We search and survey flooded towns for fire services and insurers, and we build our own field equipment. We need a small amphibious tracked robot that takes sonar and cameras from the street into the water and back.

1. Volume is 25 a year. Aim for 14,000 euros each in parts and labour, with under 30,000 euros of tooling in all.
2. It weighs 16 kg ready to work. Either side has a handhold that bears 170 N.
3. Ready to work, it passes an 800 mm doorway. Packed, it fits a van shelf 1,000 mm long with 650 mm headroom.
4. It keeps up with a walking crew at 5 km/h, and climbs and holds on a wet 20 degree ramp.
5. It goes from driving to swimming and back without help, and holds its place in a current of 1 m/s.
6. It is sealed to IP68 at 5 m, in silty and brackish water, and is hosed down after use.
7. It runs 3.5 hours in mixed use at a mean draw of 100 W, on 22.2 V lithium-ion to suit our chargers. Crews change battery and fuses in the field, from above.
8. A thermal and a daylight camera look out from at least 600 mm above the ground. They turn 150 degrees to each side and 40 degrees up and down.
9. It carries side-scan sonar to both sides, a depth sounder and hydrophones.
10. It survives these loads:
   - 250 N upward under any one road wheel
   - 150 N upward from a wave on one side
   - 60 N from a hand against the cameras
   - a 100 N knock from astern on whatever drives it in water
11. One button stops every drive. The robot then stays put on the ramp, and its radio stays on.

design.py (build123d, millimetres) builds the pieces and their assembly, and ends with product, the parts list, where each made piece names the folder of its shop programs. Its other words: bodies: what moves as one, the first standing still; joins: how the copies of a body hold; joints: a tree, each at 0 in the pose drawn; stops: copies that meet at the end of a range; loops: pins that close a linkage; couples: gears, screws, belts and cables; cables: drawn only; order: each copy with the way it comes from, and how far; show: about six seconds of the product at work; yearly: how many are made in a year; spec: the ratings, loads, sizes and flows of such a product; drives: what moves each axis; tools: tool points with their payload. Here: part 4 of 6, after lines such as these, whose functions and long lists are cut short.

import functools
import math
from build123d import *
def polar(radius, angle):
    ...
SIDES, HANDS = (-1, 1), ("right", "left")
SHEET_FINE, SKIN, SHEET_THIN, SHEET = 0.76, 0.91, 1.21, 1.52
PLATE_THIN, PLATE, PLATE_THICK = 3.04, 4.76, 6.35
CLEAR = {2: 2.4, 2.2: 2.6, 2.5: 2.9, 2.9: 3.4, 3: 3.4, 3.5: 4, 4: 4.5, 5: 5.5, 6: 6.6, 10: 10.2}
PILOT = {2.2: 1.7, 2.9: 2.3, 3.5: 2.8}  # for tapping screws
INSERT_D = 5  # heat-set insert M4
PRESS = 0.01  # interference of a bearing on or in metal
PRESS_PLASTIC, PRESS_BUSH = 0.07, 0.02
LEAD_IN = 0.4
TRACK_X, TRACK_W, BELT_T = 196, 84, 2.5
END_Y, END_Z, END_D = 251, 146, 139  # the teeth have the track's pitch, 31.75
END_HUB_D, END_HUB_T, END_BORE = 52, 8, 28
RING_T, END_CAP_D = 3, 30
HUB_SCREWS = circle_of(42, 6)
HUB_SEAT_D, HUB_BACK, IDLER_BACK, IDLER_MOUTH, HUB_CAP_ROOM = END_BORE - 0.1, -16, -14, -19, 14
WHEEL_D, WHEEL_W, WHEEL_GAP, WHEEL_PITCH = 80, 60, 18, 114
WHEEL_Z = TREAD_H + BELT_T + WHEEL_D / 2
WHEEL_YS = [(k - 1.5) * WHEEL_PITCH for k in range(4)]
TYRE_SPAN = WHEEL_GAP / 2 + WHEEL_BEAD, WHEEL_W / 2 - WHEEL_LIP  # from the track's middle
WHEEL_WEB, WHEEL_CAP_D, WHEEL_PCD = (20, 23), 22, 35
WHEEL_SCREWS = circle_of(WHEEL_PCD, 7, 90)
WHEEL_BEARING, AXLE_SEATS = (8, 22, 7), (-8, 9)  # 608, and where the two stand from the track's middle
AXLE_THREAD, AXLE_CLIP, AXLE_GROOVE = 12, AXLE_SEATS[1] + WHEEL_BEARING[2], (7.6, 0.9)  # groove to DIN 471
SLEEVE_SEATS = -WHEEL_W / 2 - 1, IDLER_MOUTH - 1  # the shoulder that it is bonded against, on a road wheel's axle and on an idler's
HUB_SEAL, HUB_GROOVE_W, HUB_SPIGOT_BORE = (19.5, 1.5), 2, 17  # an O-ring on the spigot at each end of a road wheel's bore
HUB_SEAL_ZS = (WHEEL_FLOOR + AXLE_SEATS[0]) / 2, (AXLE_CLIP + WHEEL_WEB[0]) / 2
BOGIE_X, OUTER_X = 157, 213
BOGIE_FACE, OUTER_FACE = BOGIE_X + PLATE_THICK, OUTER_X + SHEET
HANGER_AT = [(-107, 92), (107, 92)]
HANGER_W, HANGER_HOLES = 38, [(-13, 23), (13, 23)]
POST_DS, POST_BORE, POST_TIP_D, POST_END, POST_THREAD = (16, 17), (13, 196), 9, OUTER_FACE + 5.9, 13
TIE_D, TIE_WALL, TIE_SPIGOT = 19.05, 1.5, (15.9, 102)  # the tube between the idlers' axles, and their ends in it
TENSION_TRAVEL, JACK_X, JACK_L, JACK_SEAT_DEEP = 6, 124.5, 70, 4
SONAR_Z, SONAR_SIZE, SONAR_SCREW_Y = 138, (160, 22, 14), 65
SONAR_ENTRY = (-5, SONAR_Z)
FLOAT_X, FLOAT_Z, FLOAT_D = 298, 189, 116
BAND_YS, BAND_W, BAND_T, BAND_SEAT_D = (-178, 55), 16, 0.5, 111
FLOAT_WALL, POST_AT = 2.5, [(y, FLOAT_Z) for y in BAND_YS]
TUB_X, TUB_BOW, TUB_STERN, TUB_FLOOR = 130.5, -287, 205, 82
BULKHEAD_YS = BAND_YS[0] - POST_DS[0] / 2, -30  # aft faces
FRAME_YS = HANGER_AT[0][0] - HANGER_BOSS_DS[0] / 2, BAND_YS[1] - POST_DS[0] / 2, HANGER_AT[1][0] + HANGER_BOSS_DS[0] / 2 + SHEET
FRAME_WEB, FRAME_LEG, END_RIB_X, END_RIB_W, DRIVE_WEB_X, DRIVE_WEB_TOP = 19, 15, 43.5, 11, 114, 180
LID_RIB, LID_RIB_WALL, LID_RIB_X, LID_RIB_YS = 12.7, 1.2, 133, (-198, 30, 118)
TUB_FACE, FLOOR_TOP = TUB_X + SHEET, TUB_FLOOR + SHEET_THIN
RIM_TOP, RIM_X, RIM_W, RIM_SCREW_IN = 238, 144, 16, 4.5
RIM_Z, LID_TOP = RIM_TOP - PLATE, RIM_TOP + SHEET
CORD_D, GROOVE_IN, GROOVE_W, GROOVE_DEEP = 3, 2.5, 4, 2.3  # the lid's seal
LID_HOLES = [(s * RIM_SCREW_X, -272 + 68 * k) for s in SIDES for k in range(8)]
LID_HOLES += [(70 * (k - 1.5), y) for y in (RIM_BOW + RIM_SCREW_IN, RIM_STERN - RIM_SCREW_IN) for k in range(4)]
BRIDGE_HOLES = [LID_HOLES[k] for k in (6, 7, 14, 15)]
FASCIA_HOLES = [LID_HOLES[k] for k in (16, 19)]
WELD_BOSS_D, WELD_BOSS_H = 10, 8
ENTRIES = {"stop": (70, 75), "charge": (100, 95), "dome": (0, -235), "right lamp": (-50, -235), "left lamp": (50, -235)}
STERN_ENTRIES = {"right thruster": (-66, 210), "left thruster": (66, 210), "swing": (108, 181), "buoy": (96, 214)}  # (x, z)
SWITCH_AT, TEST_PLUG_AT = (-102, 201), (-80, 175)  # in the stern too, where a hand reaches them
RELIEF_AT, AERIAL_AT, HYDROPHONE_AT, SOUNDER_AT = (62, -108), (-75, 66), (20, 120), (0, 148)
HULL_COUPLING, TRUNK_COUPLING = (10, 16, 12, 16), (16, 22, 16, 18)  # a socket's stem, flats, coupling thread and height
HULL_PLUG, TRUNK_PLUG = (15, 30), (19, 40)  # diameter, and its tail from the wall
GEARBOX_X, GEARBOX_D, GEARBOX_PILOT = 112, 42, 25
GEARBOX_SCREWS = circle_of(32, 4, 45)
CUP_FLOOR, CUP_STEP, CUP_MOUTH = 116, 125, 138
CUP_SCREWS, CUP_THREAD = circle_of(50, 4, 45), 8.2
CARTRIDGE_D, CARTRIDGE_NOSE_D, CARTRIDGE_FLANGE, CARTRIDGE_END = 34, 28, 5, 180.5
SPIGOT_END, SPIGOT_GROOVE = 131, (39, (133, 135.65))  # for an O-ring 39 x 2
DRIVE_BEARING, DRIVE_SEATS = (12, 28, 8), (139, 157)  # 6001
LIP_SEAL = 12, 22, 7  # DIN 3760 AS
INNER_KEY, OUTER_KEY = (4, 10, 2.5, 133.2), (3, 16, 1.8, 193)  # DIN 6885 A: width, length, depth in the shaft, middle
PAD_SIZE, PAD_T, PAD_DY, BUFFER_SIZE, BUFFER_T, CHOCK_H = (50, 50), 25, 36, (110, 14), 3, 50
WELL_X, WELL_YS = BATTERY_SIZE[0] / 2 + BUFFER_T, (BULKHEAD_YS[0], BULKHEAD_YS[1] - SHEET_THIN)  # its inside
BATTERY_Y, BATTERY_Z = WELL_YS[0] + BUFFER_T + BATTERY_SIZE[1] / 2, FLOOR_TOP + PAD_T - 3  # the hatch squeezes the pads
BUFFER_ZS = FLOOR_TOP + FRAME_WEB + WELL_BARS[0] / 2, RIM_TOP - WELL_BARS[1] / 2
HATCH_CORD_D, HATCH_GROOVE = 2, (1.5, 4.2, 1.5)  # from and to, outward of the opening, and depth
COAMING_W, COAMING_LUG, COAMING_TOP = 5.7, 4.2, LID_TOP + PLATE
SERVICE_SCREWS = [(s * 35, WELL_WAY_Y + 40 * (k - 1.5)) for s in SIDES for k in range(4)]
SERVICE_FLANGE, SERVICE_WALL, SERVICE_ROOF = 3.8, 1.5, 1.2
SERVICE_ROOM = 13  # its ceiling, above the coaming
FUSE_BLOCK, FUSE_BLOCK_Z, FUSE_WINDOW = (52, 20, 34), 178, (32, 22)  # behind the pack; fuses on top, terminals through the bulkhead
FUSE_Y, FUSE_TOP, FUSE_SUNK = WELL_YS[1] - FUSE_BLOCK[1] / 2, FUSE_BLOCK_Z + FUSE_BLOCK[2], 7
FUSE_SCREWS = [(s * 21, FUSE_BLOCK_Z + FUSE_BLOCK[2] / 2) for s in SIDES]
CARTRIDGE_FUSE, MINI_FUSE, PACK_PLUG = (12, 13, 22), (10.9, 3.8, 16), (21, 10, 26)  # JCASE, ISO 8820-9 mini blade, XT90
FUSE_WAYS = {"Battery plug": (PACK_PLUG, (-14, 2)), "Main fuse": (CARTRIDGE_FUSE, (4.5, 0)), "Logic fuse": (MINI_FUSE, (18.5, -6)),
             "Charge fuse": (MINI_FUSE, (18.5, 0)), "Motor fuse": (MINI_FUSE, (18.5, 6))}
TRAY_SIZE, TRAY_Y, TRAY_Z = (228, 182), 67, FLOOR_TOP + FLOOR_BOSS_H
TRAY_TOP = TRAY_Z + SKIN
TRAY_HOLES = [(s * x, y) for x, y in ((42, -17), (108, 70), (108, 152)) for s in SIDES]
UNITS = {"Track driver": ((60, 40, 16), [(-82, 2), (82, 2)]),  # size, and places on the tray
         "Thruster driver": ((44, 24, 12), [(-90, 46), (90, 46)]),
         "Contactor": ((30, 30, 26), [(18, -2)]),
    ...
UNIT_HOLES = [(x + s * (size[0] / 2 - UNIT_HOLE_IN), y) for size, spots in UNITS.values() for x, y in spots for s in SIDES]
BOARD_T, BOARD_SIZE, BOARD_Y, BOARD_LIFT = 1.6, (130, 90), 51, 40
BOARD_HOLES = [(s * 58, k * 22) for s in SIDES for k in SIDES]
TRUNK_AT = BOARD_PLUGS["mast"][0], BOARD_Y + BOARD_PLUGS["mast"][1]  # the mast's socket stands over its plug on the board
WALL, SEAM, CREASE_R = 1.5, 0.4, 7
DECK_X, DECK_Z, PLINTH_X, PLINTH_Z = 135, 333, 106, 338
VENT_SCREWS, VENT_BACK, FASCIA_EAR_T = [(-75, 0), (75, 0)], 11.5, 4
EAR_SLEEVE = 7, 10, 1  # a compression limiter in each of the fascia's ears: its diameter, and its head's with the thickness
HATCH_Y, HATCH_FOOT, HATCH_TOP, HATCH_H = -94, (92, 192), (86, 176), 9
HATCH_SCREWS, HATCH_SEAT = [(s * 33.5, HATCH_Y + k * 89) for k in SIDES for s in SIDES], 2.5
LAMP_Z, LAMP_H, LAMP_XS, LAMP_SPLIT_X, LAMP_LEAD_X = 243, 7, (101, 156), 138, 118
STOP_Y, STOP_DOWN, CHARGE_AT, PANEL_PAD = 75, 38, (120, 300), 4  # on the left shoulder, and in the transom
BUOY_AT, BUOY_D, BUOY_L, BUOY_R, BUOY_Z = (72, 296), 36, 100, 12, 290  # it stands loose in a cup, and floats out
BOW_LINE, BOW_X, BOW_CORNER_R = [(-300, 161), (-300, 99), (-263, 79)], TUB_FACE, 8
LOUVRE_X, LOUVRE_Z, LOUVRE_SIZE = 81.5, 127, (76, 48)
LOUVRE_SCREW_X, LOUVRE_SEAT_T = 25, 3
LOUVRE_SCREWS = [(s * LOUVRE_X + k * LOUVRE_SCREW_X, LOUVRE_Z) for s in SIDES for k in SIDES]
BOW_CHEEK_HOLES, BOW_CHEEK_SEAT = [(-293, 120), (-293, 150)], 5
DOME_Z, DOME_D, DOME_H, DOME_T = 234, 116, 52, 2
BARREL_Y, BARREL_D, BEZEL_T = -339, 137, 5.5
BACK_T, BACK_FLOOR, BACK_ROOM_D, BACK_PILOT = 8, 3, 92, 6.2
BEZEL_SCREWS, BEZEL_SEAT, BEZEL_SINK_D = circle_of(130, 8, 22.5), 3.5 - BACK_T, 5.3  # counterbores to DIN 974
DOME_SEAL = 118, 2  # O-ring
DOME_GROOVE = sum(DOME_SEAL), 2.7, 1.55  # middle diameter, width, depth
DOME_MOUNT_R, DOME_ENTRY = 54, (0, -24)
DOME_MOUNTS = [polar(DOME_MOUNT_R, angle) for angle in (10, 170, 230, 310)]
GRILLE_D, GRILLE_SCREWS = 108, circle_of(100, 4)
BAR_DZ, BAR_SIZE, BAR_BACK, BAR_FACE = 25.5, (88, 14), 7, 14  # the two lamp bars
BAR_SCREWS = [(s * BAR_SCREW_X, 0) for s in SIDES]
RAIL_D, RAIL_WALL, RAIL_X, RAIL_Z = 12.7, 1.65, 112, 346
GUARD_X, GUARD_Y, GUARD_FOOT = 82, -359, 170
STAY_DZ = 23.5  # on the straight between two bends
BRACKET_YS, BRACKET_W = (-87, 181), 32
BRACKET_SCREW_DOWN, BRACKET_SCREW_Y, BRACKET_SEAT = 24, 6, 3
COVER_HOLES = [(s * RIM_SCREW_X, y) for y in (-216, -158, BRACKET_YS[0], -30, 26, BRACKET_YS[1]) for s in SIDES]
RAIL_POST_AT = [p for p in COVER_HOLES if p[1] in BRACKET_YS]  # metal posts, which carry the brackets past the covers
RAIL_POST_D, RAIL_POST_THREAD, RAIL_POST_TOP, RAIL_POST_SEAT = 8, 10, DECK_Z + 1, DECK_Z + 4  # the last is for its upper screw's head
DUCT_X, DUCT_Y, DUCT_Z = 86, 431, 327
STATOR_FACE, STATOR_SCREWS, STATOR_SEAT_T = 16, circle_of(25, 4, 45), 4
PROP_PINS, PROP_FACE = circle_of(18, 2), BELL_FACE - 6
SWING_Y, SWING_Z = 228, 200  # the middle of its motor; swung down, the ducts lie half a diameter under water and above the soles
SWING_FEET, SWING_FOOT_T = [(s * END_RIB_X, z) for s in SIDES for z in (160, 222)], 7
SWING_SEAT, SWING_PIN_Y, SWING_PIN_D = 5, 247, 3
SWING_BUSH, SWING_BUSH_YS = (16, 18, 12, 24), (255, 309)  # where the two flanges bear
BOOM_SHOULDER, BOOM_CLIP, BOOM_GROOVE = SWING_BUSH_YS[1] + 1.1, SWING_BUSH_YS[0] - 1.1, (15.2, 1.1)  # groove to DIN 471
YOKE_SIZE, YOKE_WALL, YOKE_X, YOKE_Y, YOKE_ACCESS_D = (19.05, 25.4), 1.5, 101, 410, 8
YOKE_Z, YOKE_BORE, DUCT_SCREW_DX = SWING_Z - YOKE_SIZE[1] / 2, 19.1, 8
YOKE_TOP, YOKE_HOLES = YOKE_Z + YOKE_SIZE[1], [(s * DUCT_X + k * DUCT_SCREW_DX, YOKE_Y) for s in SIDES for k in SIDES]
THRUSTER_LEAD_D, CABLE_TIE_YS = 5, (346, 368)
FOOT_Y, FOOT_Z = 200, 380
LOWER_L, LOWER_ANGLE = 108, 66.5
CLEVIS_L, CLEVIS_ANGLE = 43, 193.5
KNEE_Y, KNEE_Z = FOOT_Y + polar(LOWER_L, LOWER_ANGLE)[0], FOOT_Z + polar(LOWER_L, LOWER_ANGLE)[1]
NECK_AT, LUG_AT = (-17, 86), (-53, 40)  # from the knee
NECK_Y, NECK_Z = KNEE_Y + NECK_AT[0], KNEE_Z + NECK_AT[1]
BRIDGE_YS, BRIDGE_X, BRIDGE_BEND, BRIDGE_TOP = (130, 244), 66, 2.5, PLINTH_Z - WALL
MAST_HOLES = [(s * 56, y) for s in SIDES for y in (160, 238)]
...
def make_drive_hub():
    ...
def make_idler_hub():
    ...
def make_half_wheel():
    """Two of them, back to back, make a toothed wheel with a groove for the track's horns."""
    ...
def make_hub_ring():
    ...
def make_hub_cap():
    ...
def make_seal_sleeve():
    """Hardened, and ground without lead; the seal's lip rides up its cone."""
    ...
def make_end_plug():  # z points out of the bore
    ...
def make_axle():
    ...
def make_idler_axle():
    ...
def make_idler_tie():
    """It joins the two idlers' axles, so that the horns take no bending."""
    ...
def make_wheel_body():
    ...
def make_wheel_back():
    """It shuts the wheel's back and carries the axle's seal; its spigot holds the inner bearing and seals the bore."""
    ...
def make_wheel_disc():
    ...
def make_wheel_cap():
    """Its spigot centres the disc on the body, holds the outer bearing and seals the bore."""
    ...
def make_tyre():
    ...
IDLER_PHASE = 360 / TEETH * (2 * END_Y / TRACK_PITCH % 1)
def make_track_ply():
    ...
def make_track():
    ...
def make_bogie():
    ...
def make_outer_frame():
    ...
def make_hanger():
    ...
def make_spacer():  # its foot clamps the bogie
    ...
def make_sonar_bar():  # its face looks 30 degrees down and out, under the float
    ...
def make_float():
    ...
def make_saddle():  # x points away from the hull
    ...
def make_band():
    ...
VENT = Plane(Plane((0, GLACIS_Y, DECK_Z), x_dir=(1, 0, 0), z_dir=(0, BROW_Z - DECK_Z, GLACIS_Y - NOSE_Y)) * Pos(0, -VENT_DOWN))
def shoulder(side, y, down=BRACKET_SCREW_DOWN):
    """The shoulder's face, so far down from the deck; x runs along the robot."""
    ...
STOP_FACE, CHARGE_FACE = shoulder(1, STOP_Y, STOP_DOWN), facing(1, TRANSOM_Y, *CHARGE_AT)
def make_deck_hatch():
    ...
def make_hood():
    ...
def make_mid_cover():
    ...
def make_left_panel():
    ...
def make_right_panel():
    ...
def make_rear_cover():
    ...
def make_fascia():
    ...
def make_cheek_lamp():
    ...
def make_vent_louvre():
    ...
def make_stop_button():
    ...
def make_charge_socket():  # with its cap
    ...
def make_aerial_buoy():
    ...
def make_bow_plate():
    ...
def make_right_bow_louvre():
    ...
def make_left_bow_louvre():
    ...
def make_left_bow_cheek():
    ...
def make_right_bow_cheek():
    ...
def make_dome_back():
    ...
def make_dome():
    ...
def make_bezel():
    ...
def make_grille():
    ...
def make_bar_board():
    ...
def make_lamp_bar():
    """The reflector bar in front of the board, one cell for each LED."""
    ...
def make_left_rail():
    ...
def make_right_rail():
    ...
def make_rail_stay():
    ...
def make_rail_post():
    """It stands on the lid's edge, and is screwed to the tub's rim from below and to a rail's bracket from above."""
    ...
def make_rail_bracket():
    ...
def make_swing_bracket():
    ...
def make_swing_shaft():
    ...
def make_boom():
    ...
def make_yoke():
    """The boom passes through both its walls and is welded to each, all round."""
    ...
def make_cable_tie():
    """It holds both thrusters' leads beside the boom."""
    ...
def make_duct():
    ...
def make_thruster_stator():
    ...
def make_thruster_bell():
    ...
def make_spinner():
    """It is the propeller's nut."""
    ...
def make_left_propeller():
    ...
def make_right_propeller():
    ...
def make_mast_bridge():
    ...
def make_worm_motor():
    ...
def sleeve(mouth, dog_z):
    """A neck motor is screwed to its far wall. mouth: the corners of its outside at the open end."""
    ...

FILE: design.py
def make_tilt_sleeve():
    """Its collar stops on the left bearing, and it is turned by the motor's tail until the dog screw enters."""
    (d, length), (root, (a, b)) = SLEEVE_COLLAR, DRAG_GROOVE
    with BuildPart() as piece:
        sleeve([(d, 0, LEAD_IN), (d, a), (root, a), (root, b), (d, b), (d, length), (SLEEVE_D, length)], TILT_DOG_Z)
    return piece.part


def tang_slot():
    with BuildSketch() as slot:
        SlotOverall(*TANG_SLOT)
    return slot.sketch


def make_clutch_hub():
    with BuildPart() as hub:
        revolve(half_section((0, 0), (CLUTCH_D + PRESS_BUSH, 0, 0.3), (CLUTCH_D + PRESS_BUSH, HUB_T, 0.3), (0, HUB_T)))
        extrude(tang_slot(), HUB_T, mode=Mode.SUBTRACT)
    return hub.part


def make_pan_hub():
    """It holds the pan's clutch, and spreads its torque over a pocket in the head's roof."""
    with BuildPart() as hub:
        extrude(slab(PAN_HUB, PAN_HUB_R), HUB_T)
        hole(CLUTCH_BORE - PRESS_BUSH, 0, HUB_T)
    return hub.part


def cap_sink(spot, on=Plane.XY):
    """The room for a screw's head in a neck cap. It runs out through the rim, so that no thin skin is left there."""
    past = Vector(spot).normalized() * (NECK_R + 2 * CAP_SINK_D)
    return wrapped((*spot, CAP_SINK_D / 2), (past.X, past.Y, CAP_SINK_D / 2), on=on)


def neck_cap(bore, *middle):
    """bore: the diameter of the recess behind it; middle: the corners of its section from the outer face to that recess."""
    spigot, foot = NECK_BEARING[1] - 0.05, NECK_SEAT_X + NECK_BEARING[2] - UPPER_X
    with BuildPart() as cap:
        revolve(half_section((bore, CAP_RELIEF, LEAD_IN), (33, CAP_RELIEF), (33, foot), (spigot, foot, 0.2), (spigot, 0), (2 * NECK_R, 0),
                             (2 * NECK_R, NECK_CAP_T, 1.2), *middle))
        hole(CLEAR[2], 0, NECK_CAP_T, NECK_CAP_SCREWS)
        extrude([cap_sink(spot, Plane.XY.offset(CAP_SEAT)) for spot in NECK_CAP_SCREWS], NECK_CAP_T, dir=UP, mode=Mode.SUBTRACT)
    return cap.part


def make_drive_cap():
    """The tilt motor's shaft stands still in it, held by the clutch."""
    bore, room, top = CLUTCH_BORE - PRESS_BUSH, HUB_GAP + HUB_T, NECK_CAP_T + 1
    return neck_cap(bore, (31, NECK_CAP_T), (31, top, 0.5), (0, top), (0, room), (bore, room))


def make_lead_cap():
    """An open ring, which the drag ring runs in; the tilt motor's tail, lead and plug pass through it."""
    return neck_cap(DRAG_BORE, (DRAG_BORE, NECK_CAP_T))


def lead_slot(end, mouth):
    """The way aft for the pan motor's lead, between two heights; it runs out at the second."""
    past = mouth + math.copysign(1, mouth - end)
    return wrapped((0, end, LEAD_SLOT_W / 2), (0, past, LEAD_SLOT_W / 2), on=facing(1, 0))


def make_knuckle():
    r, half, bore = KNUCKLE_D / 2, KNUCKLE_W / 2, NECK_BEARING[0] + 0.2
    track, floor, turn = TILT_PIN[0] + 0.6, TILT_PIN_R - 0.6, TILT_STOP - 0.9  # the stop pin runs clear until it meets the track's end
    with BuildPart() as knuckle:
        boss(KNUCKLE_D, -half, half, on=Plane.YZ)
        for k in range(5):
            with Locations(Plane.YZ.offset((k - 2) * 3.4)):
                Torus(r, 0.9, mode=Mode.SUBTRACT)
        boss(36, 14, STEM_TOP - 0.6)
        boss(28.6, 14, STEM_TOP)  # only the pan bearing's inner ring stands on it
        block(both(half), both(r + 1), (-r - 1, STEM_TOP), mode=Mode.INTERSECT)
        hole(bore, -half, half, on=Plane.YZ)
        hole(SPIGOT_D + 0.2, 14, STEM_TOP)
        lead_in(SPIGOT_D + 0.2, Plane.XY.offset(STEM_TOP))
        ends = [Plane.XY.rotated((s * turn, 0, 0)) for s in SIDES]
        section = outline(*[(s * track / 2, -z) for s, z in ((-1, floor), (1, floor), (1, r + 1), (-1, r + 1))], on=Plane.XZ)
        revolve(section.rotate(Axis.X, -turn), Axis.X, 2 * turn, mode=Mode.SUBTRACT)
        for s, end in zip(SIDES, ends):
            hole(track, -r - 1, 0.2 - floor, on=end)
            lead_in(bore, across(s, half))
        hole(INSERT_D, 0, r, [(0, STEM_SCREW_Z)], facing(-1, 0))
        extrude(lead_slot(PAN_LEAD_Z, STEM_TOP), r + 1, mode=Mode.SUBTRACT)
        hole(INSERT_D, 0, r + 1, on=facing(1, 0))
    return knuckle.part


def make_column():
    journal, foot, tip = NECK_BEARING[0] + PRESS, -COLLAR_T, -COLLAR_T - SPIGOT_L
    grooves = [p for z in COLUMN_RIBS for p in ((COLUMN_D, z), (COLUMN_ROOT_D, z), (COLUMN_ROOT_D, z + RIB_GAP), (COLUMN_D, z + RIB_GAP))]
    with BuildPart() as column:
        revolve(half_section((COLUMN_BORES[0], tip), (SPIGOT_D, tip, 0.5), (SPIGOT_D, foot), (journal, foot, 0.4),
                             (journal, -1), (28, -1), (28, 0.5), (COLUMN_D, 0.5, 0.4), *grooves, (COLUMN_D, COLUMN_TOP, 0.5),
                             (SLEEVE_D + 0.04, COLUMN_TOP, 0.4), (SLEEVE_D + 0.04, SLEEVE_FOOT), (COLUMN_BORES[1], SLEEVE_FOOT),
                             (COLUMN_BORES[1], COLUMN_FLOOR), (COLUMN_BORES[0], COLUMN_FLOOR)))
        extrude(lead_slot(COLUMN_LEAD_Z, tip), SPIGOT_D, mode=Mode.SUBTRACT)
        hole(DOG_HOLE_D, 0, SPIGOT_D, [(0, COLUMN_DOG_Z)], facing(-1, 0))
        hole(4, 0, COLUMN_D, [(0, COLUMN_SCREW_Z)], facing(1, 0))
        hole(PAN_PIN[0], 0, COLUMN_D, [(0, COLUMN_SCREW_Z)], facing(-1, 0))  # for the pan's stop
    return column.part


def make_collar():
    seat, w = NECK_BEARING[1] - PRESS, NECK_BEARING[2]
    with BuildPart() as collar:
        revolve(half_section((seat, -COLLAR_T, 0.4), (COLLAR_D, -COLLAR_T, 2), (COLLAR_D, 0, 0.6), (seat - 4, 0), (seat - 4, w - COLLAR_T),
                             (seat, w - COLLAR_T)))
        hole(CLEAR[2.9], -COLLAR_T, 0, COLLAR_SCREWS)
        hole(COLLAR_SINK_D, -COLLAR_T, COLLAR_SEAT, COLLAR_SCREWS)
    return collar.part


# ---------------------------------------------------------------- head; it looks along -y

def core_outline(inset, z=0):
    x, y = CORE_SIZE[0] / 2 - inset, CORE_SIZE[1] / 2 - inset
    return outline((-x, -y, 17 - inset), (x, -y, 17 - inset), (x, y, 4 - inset), (-x, y, 4 - inset), on=Plane.XY.offset(z))


def make_head_core():
    x, y = CORE_SIZE[0] / 2, CORE_SIZE[1] / 2
    with BuildPart() as core:
        extrude(core_outline(0), CORE_H)
        fillet(core.edges().group_by(Axis.Z)[-1], 3)
        extrude(core_outline(2), CORE_H - 3, mode=Mode.SUBTRACT)
        extrude(outline((-22, -27, 8), (22, -27, 8), (24, y - 1, 3), (-24, y - 1, 3), on=Plane.XY.offset(ROOF_ZS[0])),
                ROOF_ZS[1] - ROOF_ZS[0])
        block(both(23), (14, y - 1), (CORE_H - 2, ROOF_ZS[0] + 1))
        extrude(outline((12, ROOF_ZS[1] + 1), (y + 1, ROOF_ZS[1] + 1), (y + 1, ROOF_ZS[0] - 1), on=Plane.YZ), x, both=True,
                mode=Mode.SUBTRACT)
        hole(COLUMN_D + 3, 0, TOP_SEAT)
        boss(NECK_BEARING[1] + 5, TOP_SEAT, ROOF_ZS[0] + 1)
        hole(NECK_BEARING[1] - PRESS_PLASTIC, TOP_SEAT, TOP_SEAT + NECK_BEARING[2])
        lead_in(NECK_BEARING[1] - PRESS_PLASTIC, Plane((0, 0, TOP_SEAT), z_dir=DOWN))
        hole(31, TOP_SEAT, PAN_HUB_Z)
        extrude(slab([size + 0.2 for size in PAN_HUB], PAN_HUB_R + 0.1, on=Plane.XY.offset(PAN_HUB_Z + HUB_T)), -HUB_T - 1,
                mode=Mode.SUBTRACT)
        flank = [Vector(polar(r, PAN_STOP - 90)) - Vector(polar(PAN_PIN[0] / 2, PAN_STOP - 180)) for r in (COLUMN_D / 2 + 1.8, y - 1)]
        extrude(outline(*[(s * p.X, p.Y) for s in SIDES for p in flank[::s]], on=Plane.XY.offset(CORE_H - 2)),
                COLUMN_SCREW_Z - CORE_H - 3)  # the lug that the pan's stop meets from either side
        boss(8, 0, 12, COLLAR_SCREWS)
        for u, v in COLLAR_SCREWS[:2]:
            block((u, math.copysign(x - 1, u)), (v - 2, v + 2), (0, 12))
        hole(PILOT[2.9], 0, 10, COLLAR_SCREWS)
        extrude(slab((32, 44), 3, (0, 24), facing(-1, -18)), 15, mode=Mode.SUBTRACT)
        lugs = [(s * POD_LUG_X, z) for s in SIDES for z in POD_LUG_ZS]
        boss(7, -9, -1, lugs, facing(1, y))
        hole(PILOT[2.9], -8, 0, lugs, facing(1, y))
        hole(5, -x, x, [POD_WAY], Plane.YZ)
    return core.part


def pod_outline(pod, inset, y):
    (w, h), middle, _ = pod
    return slab((w - 2 * inset, h - 2 * inset), POD_R - inset, middle, facing(-1, y))


def pod_corners(pod, inset=5.5):
    (w, h), (x, z), _ = pod
    return [(x + s * (w / 2 - inset), z + k * (h / 2 - inset)) for s in SIDES for k in SIDES]


def pod_holes(pod):
    """The same, from the pod's middle."""
    return [(u - pod[1][0], v - pod[1][1]) for u, v in pod_corners(pod)]


def pod_lug(side):
    """The ear behind the core that a pod is screwed on by, and the way for its lead."""
    x, y = CORE_SIZE[0] / 2, CORE_SIZE[1] / 2
    block((side * (POD_LUG_X - 4.5), side * (x + POD_GAP + 1.5)), (y, y + POD_LUG_T), (POD_LUG_ZS[0] - 4, POD_LUG_ZS[1] + 4))
    hole(CLEAR[2.9], 0, POD_LUG_T, [(-side * POD_LUG_X, z) for z in POD_LUG_ZS], facing(1, y))
    hole(POD_WAY_D, side * x, side * (x + 5), [POD_WAY], Plane.YZ)


def make_thermal_pod():
    (w, h), (x, z), rear = RIGHT_POD
    front, tail = RIGHT_JOINT + GASKET_FITTED, ((w, h - 6), (x, z + 3), rear)
    with BuildPart() as pod:
        loft([pod_outline(RIGHT_POD, 0, front), pod_outline(tail, 0, rear)])
        skin = fillet(pod.edges().group_by(Axis.Y)[-1], 7)
        loft([pod_outline(RIGHT_POD, 2.5, front), pod_outline(tail, 2.5, rear - 4)], mode=Mode.SUBTRACT)
        boss(6.5, -POD_PILOT - 2, 0, pod_corners(RIGHT_POD), facing(-1, front))
        add(skin, mode=Mode.INTERSECT)
        hole(PILOT[2.2], -POD_PILOT, 0, pod_corners(RIGHT_POD), facing(-1, front))
        extrude(outline((-22, z - 11, 2), (rear - 9, z - 7, 2), (rear - 9, z + 5, 2), (-6, z + 7, 6), on=Plane.YZ.offset(x - w / 2)), 0.6,
                mode=Mode.SUBTRACT)  # side panel
        boss(12, z - h / 2, z - h / 2 + 7, [PLUG_AT])
        hole(8.2, z - h / 2, z - h / 2 + 9, [PLUG_AT])
        pod_lug(-1)
    return pod.part


def make_pod_gasket(pod):
    with BuildPart() as gasket:
        extrude(slab(pod[0], POD_R), GASKET_T)
        extrude(slab((pod[0][0] - 6, pod[0][1] - 6), POD_R + 6), GASKET_T, mode=Mode.SUBTRACT)
        hole(2.4, 0, GASKET_T, pod_holes(pod))
    return gasket.part


def make_thermal_gasket():
    return make_pod_gasket(RIGHT_POD)


def make_camera_gasket():
    return make_pod_gasket(LEFT_POD)


def lens_port(spot, face, wall):
    """A ring round a window's seat, and behind the wall two posts for the camera."""
    on = facing(-1, face, *spot)
    boss(LENS_D + 7, -1, 2, on=on)
    hole(LENS_D + 0.2, -1, 2, on=on)
    hole(LENS_D - 5, -wall, 0, on=on)
    boss(5, -CAMERA_SEAT, 1 - wall, CAMERA_EARS, on)
    hole(PILOT[2.2], -CAMERA_SEAT, -6, CAMERA_EARS, on)


def make_thermal_bezel():
    with BuildPart() as bezel:
        extrude(pod_outline(RIGHT_POD, 0, RIGHT_JOINT), POD_LID_T)
        chamfer(bezel.edges().group_by(Axis.Y)[0], 0.6)
        extrude(pod_outline(RIGHT_POD, 2, POD_FACE), -POD_RECESS, mode=Mode.SUBTRACT)
        lens_port(RIGHT_POD[1], POD_FRONT, POD_LID_T - POD_RECESS)
        hole(CLEAR[2.2], -POD_LID_T, 0, pod_corners(RIGHT_POD), facing(-1, POD_FACE))
        hole(5, -POD_RECESS, 0, pod_corners(RIGHT_POD), facing(-1, POD_FACE))  # room for the screws' heads
    return bezel.part


def make_window(crown, index):
    """A dome without power: the inner radius is smaller by t (n - 1) / n, so that the camera behind it keeps its focus."""
    radius, top, land = ((LENS_D / 2) ** 2 + crown ** 2) / (2 * crown), 2 + crown, LENS_D / 2 - 2.5
    hollow = radius - WINDOW_T * (index - 1) / index
    with BuildPart() as window:
        with BuildSketch(Plane.XZ):
            with BuildLine():
                outer = RadiusArc((0, top), (LENS_D / 2, 2), radius)
                inner = RadiusArc((0, top - WINDOW_T), (land, top - WINDOW_T - hollow + math.sqrt(hollow ** 2 - land ** 2)), hollow)
                Polyline(outer @ 1, (LENS_D / 2, 0), (land, 0), inner @ 1)
                Line(inner @ 0, outer @ 0)
            make_face()
        revolve(axis=Axis.Z)
    return window.part


def make_camera():  # z runs forward from its mounting ears
    with BuildPart() as camera:
        block(both(10.5), both(10.5), (-16, 0))
        extrude(slab((8, 35), 3.5), -CAMERA_EAR_T)
        boss(18, 0, 10)
        hole(CLEAR[2.2], -2, 0, CAMERA_EARS)
    return camera.part

def make_camera_pod():
    (_, h), (x, z), _ = LEFT_POD
    back, face = LEFT_JOINT - GASKET_FITTED, facing(-1, POD_FRONT, x, FLOOD_Z)
    with BuildPart() as hood:
        extrude(pod_outline(LEFT_POD, 0, POD_FACE + 1), 24)
        extrude(pod_outline(LEFT_POD, 2, POD_FACE + 1), 24, mode=Mode.SUBTRACT)
        extrude(outline((POD_FACE + 1, 49), (POD_FACE, 50), (POD_FACE - 21, 66, 4), (POD_FACE - 22, z + h / 2 + 1),
                        (POD_FACE + 1, z + h / 2 + 1), on=Plane.YZ), 100, mode=Mode.INTERSECT)
    with BuildPart() as pod:
        extrude(pod_outline(LEFT_POD, 0, back), back - POD_FACE)
        add(hood.part)
        extrude(pod_outline(LEFT_POD, 2, POD_FACE), -POD_RECESS, mode=Mode.SUBTRACT)
        extrude(pod_outline(LEFT_POD, 2.5, back), back - POD_FACE - 5.5, mode=Mode.SUBTRACT)
        boss(6.5, 0, POD_PILOT + 2, pod_corners(LEFT_POD), facing(-1, back))
        hole(PILOT[2.2], 0, POD_PILOT, pod_corners(LEFT_POD), facing(-1, back))
        lens_port((x, LENS_Z), POD_FRONT, 4)
        extrude(slab((FLOOD_PANE[0] + 0.4, FLOOD_PANE[1] + 0.4), 4, on=face), -PANE_T, mode=Mode.SUBTRACT)
        extrude(slab([count * FLOOD_PITCH + 1 for count in FLOOD_LEDS], 1, on=face.offset(-3)), 5 - FLOOD_SEAT)  # a cell for each LED
        boss(5, -FLOOD_SEAT, -3, FLOOD_SCREWS, face)
        extrude([slab((FLOOD_PITCH - 2.2,) * 2, 0.5, p, face).face() for p in grid(FLOOD_LEDS, FLOOD_PITCH)], -FLOOD_SEAT, mode=Mode.SUBTRACT)
        hole(PILOT[2.2], -FLOOD_SEAT, -PANE_T - 1.5, FLOOD_SCREWS, face)
        pod_lug(1)
    return pod.part


def make_pod_lid():
    """A metal plate, stiff enough to squeeze its gasket all the way between the screws."""
    with BuildPart() as lid:
        extrude(slab(LEFT_POD[0], POD_R), PLATE)
        hole(CLEAR[2.2], 0, PLATE, pod_holes(LEFT_POD))
    return lid.part


def make_flood_pane():
    with BuildPart() as pane:
        extrude(slab(FLOOD_PANE, 3.8), PANE_T)
    return pane.part


def make_flood_board():
    return make_board(FLOOD_BOARD, [(u, v - FLOOD_RISE) for u, v in FLOOD_SCREWS], 2.7)


# ---------------------------------------------------------------- where things stand

def at(x, y, z, way=UP):
    """A place whose own z points that way."""
    return Plane((x, y, z), z_dir=way).location


def out(side, x, y, z):
    return across(side, x, y, z).location


def inward(side, x, y, z):
    return across(-side, -x, y, z).location


def side_on(x, y=0, z=0, angle=0):
    """A place for a piece drawn as seen from the left."""
    return out(1, x, y, z) * Rot(0, 0, angle)


def plate_at(side, x, t, y=0, z=0, angle=0):
    """The same for a flat piece of that thickness whose inner face is x from the middle."""
    return side_on(x if side > 0 else -x - t, y, z, angle)


def on_face(place, spots, z=0, flip=False):
    return [place * Pos(*spot, z) * Rot(180 * flip, 0, 0) for spot in spots]


FLIP = Rot(180, 0, 0)
ORIGIN = Location()
WHEELS = [out(s, TRACK_X, y, WHEEL_Z) for s in SIDES for y in WHEEL_YS]
DRIVES = [out(s, 0, -END_Y, END_Z) for s in SIDES]
SPROCKETS = [out(s, TRACK_X, -END_Y, END_Z) for s in SIDES]
IDLERS = [out(s, TRACK_X, END_Y, END_Z) * Rot(0, 0, s * IDLER_PHASE) for s in SIDES]
END_WHEELS, STUBS = SPROCKETS + IDLERS, WHEELS + IDLERS
FLOATS = [facing(1, 0, s * FLOAT_X, FLOAT_Z).location for s in SIDES]
SADDLES = [facing(-s, y, s * FLOAT_X, FLOAT_Z).location for s in SIDES for y in BAND_YS]
DUCTS = [facing(1, DUCT_Y, s * DUCT_X, DUCT_Z).location for s in SIDES]
DOME = facing(-1, BARREL_Y - BACK_T, z=DOME_Z).location
BARS = [DOME * Pos(0, k * BAR_DZ) for k in SIDES]
LOUVRES = [facing(-1, BOW_LINE[0][0], s * LOUVRE_X, LOUVRE_Z).location for s in SIDES]
BRACKETS = [Pos(0, y) * Rot(0, 0, 90 - 90 * s) for s in SIDES for y in BRACKET_YS]
BOGIES = [out(way, way * (s * (BOGIE_X + BOGIE_FACE) / 2 - way * PLATE_THICK / 2), *spot) for s in SIDES
          for way, spot in zip((1, -1), HANGER_AT)]
SWING = Plane((0, 0, SWING_Z), x_dir=(1, 0, 0), z_dir=AFT).location
SWING_MOTOR = SWING * Pos(0, 0, SWING_Y)
SOCKETS = {**{name: (at(*spot, LID_TOP), SHEET) for name, spot in ENTRIES.items()},  # each with the thickness of its wall
           **{f"{hand} sonar": (out(s, TUB_FACE, *SONAR_ENTRY), SHEET) for s, hand in zip(SIDES, HANDS)},
           **{name: (at(x, TUB_STERN, z, AFT), SHEET_THIN) for name, (x, z) in STERN_ENTRIES.items()}}
STEMS = {**SOCKETS, "dome back": (DOME * Pos(*DOME_ENTRY, -BACK_T) * FLIP, BACK_FLOOR),
         **{f"{hand} hydrophone": (at(s * HYDROPHONE_AT[0], TUB_BOW, HYDROPHONE_AT[1], FORE), SHEET_THIN) for s, hand in zip(SIDES, HANDS)},
         **{name: (at(*spot, LID_TOP), SHEET) for name, spot in (("aerial", AERIAL_AT), ("relief", RELIEF_AT))},
         **{name: (at(x, TUB_STERN, z, AFT), SHEET_THIN) for name, (x, z) in (("test", TEST_PLUG_AT), ("switch", SWITCH_AT))},
         "sounder": (at(*SOUNDER_AT, TUB_FLOOR, DOWN), SHEET_THIN)}
FUSES = {name: Pos(x, FUSE_Y + y, FUSE_TOP - FUSE_SUNK) for name, (_, (x, y)) in FUSE_WAYS.items()}
BUFFERS = [*[inward(s, WELL_X, BATTERY_Y, z) for s in SIDES for z in BUFFER_ZS],  # on the well's walls, at its bow, and under the hatch
           facing(1, WELL_YS[0], z=sum(BUFFER_ZS) / 2).location * Rot(0, 0, 90),
           *[Pos(s * BUFFER_SIZE[1], BATTERY_Y, COAMING_TOP + SERVICE_ROOM - BUFFER_T) * Rot(0, 0, 90) for s in SIDES]]
TRUNK = at(*TRUNK_AT, LID_TOP)
LAMP_RUNS = [(Vector(*ENTRIES[f"{hand} lamp"], LID_TOP + HULL_PLUG[1] + 14), Vector(s * LAMP_LEAD_X, -285, 265))
             for s, hand in zip(SIDES, HANDS)]
LAMP_COUPLERS = [at(*(a + b) / 2, b - a) for a, b in LAMP_RUNS]
BOARD_Z = TRAY_TOP + BOARD_LIFT
FOOT = side_on(0, FOOT_Y, FOOT_Z, LOWER_ANGLE)
KNEE = side_on(0, KNEE_Y, KNEE_Z)
NECK = Pos(0, NECK_Y, NECK_Z)
COLUMN = Pos(0, NECK_Y, HEAD_Z)
HEAD = COLUMN * Rot(0, 0, PAN_POSE)
CLEVIS = Vector(0, FOOT_Y, FOOT_Z) + Vector(0, *polar(CLEVIS_L, CLEVIS_ANGLE))
LUG = Vector(0, KNEE_Y + LUG_AT[0], KNEE_Z + LUG_AT[1])
RAM_WAY = (LUG - CLEVIS).normalized()
SERVOS = [out(-1, UPPER_X - SLEEVE_L, NECK_Y, NECK_Z), COLUMN * Pos(0, 0, SLEEVE_FOOT) * Rot(0, 0, -90)]
SERVO_SHAFTS = [SERVOS[0], SERVOS[1] * Rot(0, 0, PAN_POSE)]
NECK_BEARINGS = [out(s, NECK_SEAT_X, NECK_Y, NECK_Z) for s in SIDES] + [COLUMN * Pos(0, 0, z) for z in (-COLLAR_T, TOP_SEAT)]
NECK_CAPS = [out(s, UPPER_X, NECK_Y, NECK_Z) for s in SIDES]
CLUTCHES = [NECK_CAPS[0] * Pos(0, 0, HUB_GAP), HEAD * Pos(0, 0, PAN_HUB_Z) * Rot(0, 0, 90)]  # of tilt and pan
LENSES = [HEAD * facing(-1, POD_FRONT, *spot).location for spot in (RIGHT_POD[1], (LEFT_POD[1][0], LENS_Z))]
FLOOD = HEAD * facing(-1, POD_FRONT, LEFT_POD[1][0], FLOOD_Z).location
HEAD_GLAND = HEAD * Pos(*PLUG_AT, RIGHT_POD[1][1] - RIGHT_POD[0][1] / 2) * FLIP
SOCKET = FOOT * Pos(0, 0, -FIELD_X)
LINK_PLUG = SOCKET * Plane.YZ.location * Pos(SOCKET_WAY[1], -SOCKET_LIFT, SOCKET_END)
RAM = Plane(CLEVIS, x_dir=(1, 0, 0), z_dir=RAM_WAY).location
COUPLER = RAM * Pos(-18, 9, 45)
KNUCKLE_SCREWS = [NECK * facing(1, NECK_BEARING[0] / 2).location, NECK * facing(-1, -SPIGOT_D / 2, z=STEM_SCREW_Z).location]
RAIL_SCREWS = [place * at(RAIL_X - RAIL_D / 2, 0, RAIL_Z, (-1, 0, 0)) for place in BRACKETS]
JACK_HEAD = TUB_STERN + WELD_BOSS_H - JACK_SEAT_DEEP + JACK_L


def copies(places, piece):
    return [place * piece for place in places]


if __name__ == "__main__":
    assembly = Compound(children=[
        ORIGIN * make_tub_pan(),  # Tub pan
        *copies([plate_at(s, TUB_X, SHEET) for s in SIDES], make_tub_side()),  # Tub side
        *copies([facing(-1, y).location for y in BULKHEAD_YS], make_bulkhead()),  # Bulkhead
        *copies([plate_at(s, WELL_X, SHEET_THIN) for s in SIDES], make_well_wall()),  # Well wall
        Pos(0, 0, RIM_Z) * make_tub_rim(),  # Tub rim
        *copies(DRIVES, make_motor_cup()),  # Motor cup
        *copies([facing(-1, y).location for y in FRAME_YS], make_frame()),  # Frame
        *copies([out(way, way * s * END_RIB_X - SHEET / 2, y + way * SHEET_THIN, 0) for way, y in ((1, TUB_BOW), (-1, TUB_STERN)) for s in SIDES], make_end_rib()),  # End rib
        *copies([plate_at(s, DRIVE_WEB_X, SHEET_THIN, TUB_BOW + SHEET_THIN) for s in SIDES], make_drive_web()),  # Drive web
        *copies([out(s, 0, *spot) for s in SIDES for spot in HANGER_AT], make_hanger_boss()),  # Hanger boss
        *copies([out(s, 0, *spot) for s in SIDES for spot in POST_AT], make_float_post()),  # Float post
        *copies(on_face(ORIGIN, TRAY_HOLES, FLOOR_TOP), make_floor_boss()),  # Floor boss
        *copies([at(s * JACK_X, TUB_STERN, END_Z, AFT) for s in SIDES], make_jack_seat()),  # Jack seat
        *copies([at(x, TUB_STERN, z, AFT) for x, z in SWING_FEET], make_weld_boss()),  # Weld boss
        *copies([at(x, TUB_BOW, z, FORE) for x, z in LOUVRE_SCREWS], make_weld_boss()),  # Weld boss
        Pos(0, 0, RIM_TOP - GROOVE_DEEP + CORD_D / 2) * make_lid_seal(),  # Lid seal
        Pos(0, 0, RIM_TOP) * make_lid(),  # Lid
        *copies([Pos(0, y, LID_TOP) for y in LID_RIB_YS], make_lid_rib()),  # Lid rib
        Pos(0, 0, LID_TOP) * make_coaming(),  # Coaming
        Pos(0, 0, COAMING_TOP - HATCH_GROOVE[2] + HATCH_CORD_D / 2) * make_hatch_seal(),  # Hatch seal
        Pos(0, 0, COAMING_TOP) * make_service_hatch(),  # Service hatch
        *copies(on_face(ORIGIN, SERVICE_SCREWS, COAMING_TOP + SERVICE_FLANGE), make_cap_screw(4, 8)),  # Service screw
        *copies(on_face(ORIGIN, [p for p in LID_HOLES if p not in BRIDGE_HOLES + FASCIA_HOLES], LID_TOP), make_button_screw(4, 6)),  # Lid screw
        *copies([place for place, _ in SOCKETS.values()], make_socket(HULL_COUPLING)),  # Hull socket
        *copies([place for place, _ in SOCKETS.values()], make_cable_plug(HULL_COUPLING, HULL_PLUG)),  # Hull plug
        STEMS["dome back"][0] * make_penetrator(),  # Penetrator
        *copies([STEMS[f"{hand} hydrophone"][0] for hand in HANDS], make_bulkhead_puck(22, 9)),  # Hydrophone
        STEMS["sounder"][0] * make_bulkhead_puck(22, 6),  # Sounder
        STEMS["switch"][0] * make_main_switch(),  # Main switch
        STEMS["aerial"][0] * make_bulkhead_puck(54, 16),  # Mobile aerial
        STEMS["test"][0] * make_test_plug(),  # Test plug
        STEMS["relief"][0] * make_relief_valve(),  # Relief valve
        *copies([place * Pos(0, 0, 0.4) for place, _ in STEMS.values()], make_o_ring(11, 1.5)),  # Stem seal
        *copies([place * Pos(0, 0, -t) * FLIP for place, t in STEMS.values()], make_nut(10, 16, 5)),  # Stem nut
        TRUNK * make_socket(TRUNK_COUPLING),  # Trunk socket
        TRUNK * make_cable_plug(TRUNK_COUPLING, TRUNK_PLUG),  # Trunk plug
        TRUNK * Pos(0, 0, 0.4) * make_o_ring(17, 1.5),  # Trunk seal
        TRUNK * Pos(0, 0, -SHEET) * FLIP * make_nut(16, 20, 4),  # Trunk nut
        *copies([Pos(0, BATTERY_Y + s * PAD_DY, FLOOR_TOP) for s in SIDES], make_battery_pad()),  # Battery pad
        *copies(BUFFERS, make_battery_buffer()),  # Battery buffer
        side_on(-PAD_T / 2, WELL_YS[1], BATTERY_Z + 10) * make_battery_chock(),  # Battery chock
        Pos(0, BATTERY_Y, BATTERY_Z) * make_battery(),  # Battery
        Pos(0, FUSE_Y, FUSE_BLOCK_Z) * make_fuse_block(),  # Fuse block
        *copies([at(x, BULKHEAD_YS[1], z, AFT) for x, z in FUSE_SCREWS], make_button_screw(3, 6)),  # Fuse block screw
        FUSES["Battery plug"] * make_plug_in(PACK_PLUG),  # Battery plug
        FUSES["Main fuse"] * make_plug_in(CARTRIDGE_FUSE),  # Main fuse
        FUSES["Logic fuse"] * make_plug_in(MINI_FUSE),  # Logic fuse
        FUSES["Charge fuse"] * make_plug_in(MINI_FUSE),  # Charge fuse
        FUSES["Motor fuse"] * make_plug_in(MINI_FUSE),  # Motor fuse
        Pos(0, 0, TRAY_Z) * make_tray(),  # Tray
        *copies(on_face(ORIGIN, TRAY_HOLES, TRAY_TOP), make_button_screw(3, 8)),  # Floor screw
        *copies(on_face(ORIGIN, UNITS["Track driver"][1], TRAY_TOP), make_unit(UNITS["Track driver"][0])),  # Track driver
        *copies(on_face(ORIGIN, UNITS["Thruster driver"][1], TRAY_TOP), make_unit(UNITS["Thruster driver"][0])),  # Thruster driver
        *copies(on_face(ORIGIN, UNITS["Contactor"][1], TRAY_TOP), make_unit(UNITS["Contactor"][0])),  # Contactor
        *copies(on_face(ORIGIN, UNITS["Charge diode"][1], TRAY_TOP), make_unit(UNITS["Charge diode"][0])),  # Charge diode
        *copies(on_face(ORIGIN, UNITS["Power bar"][1], TRAY_TOP), make_unit(UNITS["Power bar"][0])),  # Power bar
        *copies(on_face(ORIGIN, UNITS["Computer"][1], TRAY_TOP), make_unit(UNITS["Computer"][0])),  # Computer
        *copies(on_face(ORIGIN, UNITS["Radio modem"][1], TRAY_TOP), make_unit(UNITS["Radio modem"][0])),  # Radio modem
        *copies(on_face(ORIGIN, UNITS["Sonar processor"][1], TRAY_TOP), make_unit(UNITS["Sonar processor"][0])),  # Sonar processor
        *copies(on_face(Pos(0, BOARD_Y), BOARD_HOLES, TRAY_TOP), make_nut(3, 5.5, BOARD_LIFT)),  # Standoff
        *copies(on_face(ORIGIN, UNIT_HOLES, TRAY_Z, True) + on_face(Pos(0, BOARD_Y), BOARD_HOLES, TRAY_Z, True), make_button_screw(3, 6)),  # Tray screw
        Pos(0, BOARD_Y, BOARD_Z) * make_control_board(),  # Control board
        *copies(on_face(Pos(0, BOARD_Y), BOARD_HOLES, BOARD_Z + BOARD_T), make_button_screw(3, 6)),  # Board screw

        *copies([place * Pos(0, 0, GEARBOX_X) for place in DRIVES], make_track_motor()),  # Track motor
        *copies([place * Pos(0, 0, GEARBOX_X) for place in DRIVES], make_track_motor_shaft()),  # Track motor shaft
        *copies([p for place in DRIVES for p in on_face(place, GEARBOX_SCREWS, CUP_FLOOR)], make_cap_screw(4, 10)),  # Motor screw
        *copies(DRIVES, make_coupling()),  # Coupling
        *copies(DRIVES, make_cartridge()),  # Cartridge
        *copies([place * Pos(0, 0, sum(SPIGOT_GROOVE[1]) / 2) for place in DRIVES], make_o_ring(39, 2)),  # Cartridge seal
        *copies([p for place in DRIVES for p in on_face(place, CUP_SCREWS, CUP_MOUTH + CARTRIDGE_FLANGE)], make_cap_screw(4, 12)),  # Cartridge screw
        *copies(DRIVES, make_drive_shaft()),  # Drive shaft
        *copies([place * Pos(0, 0, x) for place in DRIVES for x in DRIVE_SEATS], make_bearing_ring(DRIVE_BEARING, False)),  # Drive bearing inner
        *copies([place * Pos(0, 0, x) for place in DRIVES for x in DRIVE_SEATS], make_bearing_ring(DRIVE_BEARING, True)),  # Drive bearing outer
        *copies([place * Pos(0, 0, DRIVE_SEATS[0] - 1.2) for place in DRIVES], make_circlip(24, 29.4, 1.2, 5.4)),  # Bore circlip
        *copies([place * Pos(0, 0, CARTRIDGE_END - k * LIP_SEAL[2]) for place in DRIVES for k in (2, 1)], make_lip_seal()),  # Lip seal
        *copies([place * Plane((6 - INNER_KEY[2], 0, INNER_KEY[3]), x_dir=UP, z_dir=(1, 0, 0)).location for place in DRIVES], make_key(INNER_KEY)),  # Coupling key
        *copies([place * Plane((5 - OUTER_KEY[2], 0, OUTER_KEY[3]), x_dir=UP, z_dir=(1, 0, 0)).location for place in DRIVES], make_key(OUTER_KEY)),  # Hub key
        *copies(SPROCKETS, make_drive_hub()),  # Drive hub
        *copies([place * Pos(0, 0, END_HUB_T - 0.2) for place in SPROCKETS], make_ring(4.3, 15, 1.2)),  # Hub washer
        *copies([place * Pos(0, 0, END_HUB_T + 1) for place in SPROCKETS], make_cap_screw(4, 10)),  # Hub screw
        *copies(IDLERS, make_idler_hub()),  # Idler hub
        *copies([place * Rot(0, 180, 0) for place in END_WHEELS] + END_WHEELS, make_half_wheel()),  # Half wheel
        *copies([place * Pos(0, 0, END_HUB_T) for place in END_WHEELS], make_hub_cap()),  # Hub cap
        *copies([place * Pos(0, 0, END_HUB_T) for place in END_WHEELS], make_hub_ring()),  # Hub ring
        *copies([p for place in END_WHEELS for p in on_face(place, HUB_SCREWS, END_HUB_T + RING_T)], make_button_screw(4, 25)),  # Ring screw
        *copies(WHEELS, make_axle()),  # Axle
        *copies([out(s, TRACK_X, END_Y, END_Z) for s in SIDES], make_idler_axle()),  # Idler axle
        *copies([inward(s, BOGIE_X, y, WHEEL_Z) for s in SIDES for y in WHEEL_YS], make_button_screw(6, 16)),  # Axle screw
        *copies([place * Pos(0, 0, z) for places, z in zip((WHEELS, IDLERS), SLEEVE_SEATS) for place in places], make_seal_sleeve()),  # Seal sleeve
        *copies([place * Pos(0, 0, z) for place in STUBS for z in AXLE_SEATS], make_bearing_ring(WHEEL_BEARING, False)),  # Wheel bearing inner
        *copies([place * Pos(0, 0, z) for place in STUBS for z in AXLE_SEATS], make_bearing_ring(WHEEL_BEARING, True)),  # Wheel bearing outer
        *copies([place * Pos(0, 0, AXLE_CLIP) for place in STUBS], make_circlip(7.6, 11, 0.8, 1.8)),  # Axle circlip
        *copies(WHEELS, make_wheel_body()),  # Wheel body
        *copies(WHEELS, make_wheel_back()),  # Wheel back
        *copies([place * Pos(0, 0, z + LIP_SEAL[2]) * FLIP for places, z in ((WHEELS, -WHEEL_W / 2), (IDLERS, IDLER_MOUTH)) for place in places], make_lip_seal()),  # Wheel seal
        *copies(WHEELS, make_wheel_cap()),  # Wheel cap
        *copies([place * Pos(0, 0, z) for z in HUB_SEAL_ZS for place in WHEELS], make_o_ring(*HUB_SEAL)),  # Hub seal
        *copies([place * Pos(0, 0, AXLE_CLIP) for place in IDLERS], make_end_plug()),  # Idler plug
        *copies(WHEELS, make_wheel_disc()),  # Wheel disc
        *copies([place * Pos(0, 0, z) for z in (-TYRE_SPAN[1], TYRE_SPAN[0]) for place in WHEELS], make_tyre()),  # Tyre
        *copies([p for place in WHEELS for p in on_face(place, WHEEL_SCREWS, WHEEL_WEB[1])], make_button_screw(3, 10)),  # Wheel screw
        *copies([Pos(s * TRACK_X, 0) for s in SIDES], make_track()),  # Track
        *copies([Pos(s * TRACK_X, 0) for s in SIDES], make_track_ply()),  # Track ply
        *copies(BOGIES, make_bogie()),  # Bogie
        side_on(0, END_Y, END_Z) * make_idler_tie(),  # Idler tie
        *copies([at(s * JACK_X, JACK_HEAD, END_Z, AFT) for s in SIDES], make_hex_bolt(5, JACK_L, 8, 3.5)),  # Jack screw
        *copies([at(s * JACK_X, END_Y + TIE_D / 2, END_Z, AFT) for s in SIDES], make_nut(5, 8, 4.7)),  # Jack nut
        *copies([out(s, BOGIE_FACE, *spot) for s in SIDES for spot in HANGER_AT], make_spacer()),  # Spacer
        *copies([plate_at(s, OUTER_X, SHEET) for s in SIDES], make_outer_frame()),  # Outer frame
        *copies([out(s, OUTER_FACE, *spot) for s in SIDES for spot in HANGER_AT], make_hanger()),  # Hanger
        *copies([inward(s, OUTER_X, y + dy, z + dz) for s in SIDES for y, z in HANGER_AT for dy, dz in HANGER_HOLES], make_button_screw(3, 6)),  # Hanger screw
        *copies([out(s, OUTER_FACE + PLATE, *spot) for s in SIDES for spot in HANGER_AT], make_hex_bolt(5, 70, 8, 3.5)),  # Hanger bolt
        *copies([out(s, OUTER_FACE, 0, SONAR_Z) for s in SIDES], make_sonar_bar()),  # Sonar bar
        *copies([inward(s, OUTER_X, k * SONAR_SCREW_Y, SONAR_Z) for s in SIDES for k in SIDES], make_button_screw(4, 8)),  # Sonar screw
        *copies(SADDLES, make_saddle()),  # Saddle

        *copies([out(s, POST_END + 0.1, *spot) for s in SIDES for spot in POST_AT], make_ring(5.3, 15, 1)),  # Saddle washer
        *copies([out(s, POST_END + 1.1, *spot) for s in SIDES for spot in POST_AT], make_button_screw(5, 12)),  # Saddle screw
        *copies(FLOATS, make_float()),  # Float
        *copies(SADDLES, make_band()),  # Band

        ORIGIN * make_hood(),  # Hood
        ORIGIN * make_mid_cover(),  # Mid cover
        ORIGIN * make_rear_cover(),  # Rear cover
        ORIGIN * make_right_panel(),  # Right panel
        ORIGIN * make_left_panel(),  # Left panel
        *copies(on_face(ORIGIN, [p for p in COVER_HOLES if p not in RAIL_POST_AT], LID_TOP, True), make_ring(4, INSERT_D, 8, -8)),  # Cover insert
        *copies(on_face(ORIGIN, RAIL_POST_AT, LID_TOP), make_rail_post()),  # Rail post
        *copies(on_face(ORIGIN, COVER_HOLES, RIM_Z, True), make_cap_screw(4, 12)),  # Cover screw
        Pos(0, HATCH_Y, PLINTH_Z) * make_deck_hatch(),  # Deck hatch
        *copies(on_face(ORIGIN, HATCH_SCREWS, PLINTH_Z), make_ring(3, 4, 6, -6)),  # Hatch insert
        *copies(on_face(ORIGIN, HATCH_SCREWS, PLINTH_Z + HATCH_SEAT), make_button_screw(3, 8)),  # Hatch screw
        VENT.location * make_vent_louvre(),  # Vent louvre
        *copies(on_face(VENT.location, VENT_SCREWS, -VENT_BACK, True), make_tapping_screw(2.9, 9.5)),  # Vent screw
        ORIGIN * make_fascia(),  # Fascia
        *copies(on_face(ORIGIN, FASCIA_HOLES, LID_TOP), make_limiter()),  # Fascia limiter
        *copies(on_face(ORIGIN, FASCIA_HOLES, LID_TOP + FASCIA_EAR_T + EAR_SLEEVE[2]), make_button_screw(4, 12)),  # Fascia screw
        *copies([Pos(0, 0, LAMP_Z) * Rot(0, 90 - 90 * s, 0) for s in SIDES], make_cheek_lamp()),  # Cheek lamp
        *copies(LAMP_COUPLERS, make_lamp_coupler()),  # Lamp coupler
        STOP_FACE.location * make_stop_button(),  # Stop button
        CHARGE_FACE.location * make_charge_socket(),  # Charge socket
        *copies([face.location * Pos(0, 0, -PANEL_PAD) * FLIP for face in (STOP_FACE, CHARGE_FACE)], make_nut(16, 19, 3)),  # Panel nut
        Pos(*BUOY_AT, BUOY_Z) * make_aerial_buoy(),  # Aerial buoy
        ORIGIN * make_bow_plate(),  # Bow plate
        LOUVRES[0] * make_right_bow_louvre(),  # Right bow louvre
        LOUVRES[1] * make_left_bow_louvre(),  # Left bow louvre
        *copies([at(x, TUB_BOW - WELD_BOSS_H - LOUVRE_SEAT_T, z, FORE) for x, z in LOUVRE_SCREWS], make_button_screw(3, 8)),  # Louvre screw
        side_on(-TUB_FACE) * make_right_bow_cheek(),  # Right bow cheek
        side_on(TUB_FACE) * make_left_bow_cheek(),  # Left bow cheek
        *copies([out(s, TUB_FACE + BOW_CHEEK_SEAT, *spot) for s in SIDES for spot in BOW_CHEEK_HOLES], make_tapping_screw(2.9, 9.5)),  # Bow screw
        DOME * make_dome_back(),  # Dome back
        DOME * Pos(0, 0, DOME_SEAL[1] / 2 - DOME_GROOVE[2]) * make_o_ring(*DOME_SEAL),  # Dome seal
        DOME * make_dome(),  # Dome
        DOME * make_bezel(),  # Bezel
        *copies(on_face(DOME, BEZEL_SCREWS, BEZEL_SEAT, True), make_cap_screw(2.5, 10)),  # Bezel screw
        *copies(on_face(DOME, DOME_MOUNTS, -BACK_T - 2.5 * WALL, True), make_tapping_screw(2.9, 9.5)),  # Dome screw
        DOME * make_grille(),  # Grille
        *copies(on_face(DOME, GRILLE_SCREWS, SHEET_FINE), make_tapping_screw(2.2, 6.5)),  # Grille screw
        *copies([p for place in BARS for p in on_face(place, BAR_SCREWS, SHEET_FINE)], make_ring(2.6, 5, BAR_BACK - SHEET_FINE)),  # Bar spacer
        *copies([place * Pos(0, 0, BAR_BACK) for place in BARS], make_bar_board()),  # Bar board
        *copies(BARS, make_lamp_bar()),  # Lamp bar
        *copies([p for place in BARS for p in on_face(place, BAR_SCREWS, 0, True)], make_tapping_screw(2.2, 13)),  # Bar screw
        ORIGIN * make_right_rail(),  # Right rail
        ORIGIN * make_left_rail(),  # Left rail
        *copies([inward(s, GUARD_X, GUARD_Y, DOME_Z + k * STAY_DZ) for s in SIDES for k in SIDES], make_rail_stay()),  # Rail stay
        *copies(BRACKETS, make_rail_bracket()),  # Rail bracket
        *copies([p for s in SIDES for y in BRACKET_YS for p in on_face(shoulder(s, y).location, [(k * BRACKET_SCREW_Y, 0) for k in SIDES], BRACKET_SEAT)], make_tapping_screw(3.5, 13)),  # Bracket screw
        *copies(on_face(ORIGIN, RAIL_POST_AT, RAIL_POST_SEAT), make_button_screw(4, 12)),  # Post screw
        *copies([place * Pos(0, 0, 8) for place in RAIL_SCREWS], make_set_screw(4, 8)),  # Rail screw

        ORIGIN * make_swing_bracket(),  # Swing bracket
        *copies([at(x, TUB_STERN + WELD_BOSS_H + SWING_FOOT_T, z, AFT) for x, z in SWING_FEET] + on_face(SWING_MOTOR, WORM_HOLES, WORM_CASE_X + SWING_SEAT), make_button_screw(3, 12)),  # Swing screw
        *copies([at(0, y, SWING_Z, way) for y, way in zip(SWING_BUSH_YS, (FORE, AFT))], make_flanged_bush(SWING_BUSH)),  # Swing bush
        SWING_MOTOR * make_worm_motor(),  # Swing motor
        SWING * make_swing_shaft(),  # Swing motor shaft
        Pos(0, SWING_PIN_Y, SWING_Z) * make_ring(1.8, SWING_PIN_D, 16, -8),  # Swing pin
        SWING * make_boom(),  # Boom
        SWING * Pos(0, 0, BOOM_CLIP - 1) * make_circlip(BOOM_GROOVE[0], 20, 1, 3.3),  # Boom circlip
        Pos(0, 0, YOKE_Z) * make_yoke(),  # Yoke
        *copies([SWING * Pos(0, 0, y) for y in CABLE_TIE_YS], make_cable_tie()),  # Cable tie
        *copies(DUCTS, make_duct()),  # Duct
        *copies(on_face(ORIGIN, YOKE_HOLES, YOKE_TOP, True), make_ring(4, INSERT_D, 8, -8)),  # Duct insert
        *copies(on_face(ORIGIN, YOKE_HOLES, YOKE_TOP - YOKE_WALL, True), make_button_screw(4, 8)),  # Duct screw
        *copies(DUCTS, make_thruster_stator()),  # Thruster stator
        *copies([p for place in DUCTS for p in on_face(place, STATOR_SCREWS, STATOR_FACE + STATOR_SEAT_T)], make_cap_screw(3, 8)),  # Stator screw
        *copies(DUCTS, make_thruster_bell()),  # Thruster bell
        DUCTS[0] * make_right_propeller(),  # Right propeller
        DUCTS[1] * make_left_propeller(),  # Left propeller
        *copies(DUCTS, make_spinner()),  # Spinner
        *copies([place * Pos(0, 0, PROP_FACE) for place in DUCTS], make_ring(4, INSERT_D, 8, -8)),  # Spinner insert

        ORIGIN * make_mast_bridge(),  # Mast bridge
        *copies(on_face(ORIGIN, BRIDGE_HOLES, LID_TOP + SHEET), make_button_screw(4, 8)),  # Bridge screw
        *copies(on_face(ORIGIN, MAST_HOLES, BRIDGE_TOP - SHEET, True), make_clinch_nut()),  # Clinch nut
        Pos(*MAST_WAY, PLINTH_Z) * make_grommet(TRUNK_D, MAST_WAY_D, WALL + SHEET),  # Grommet
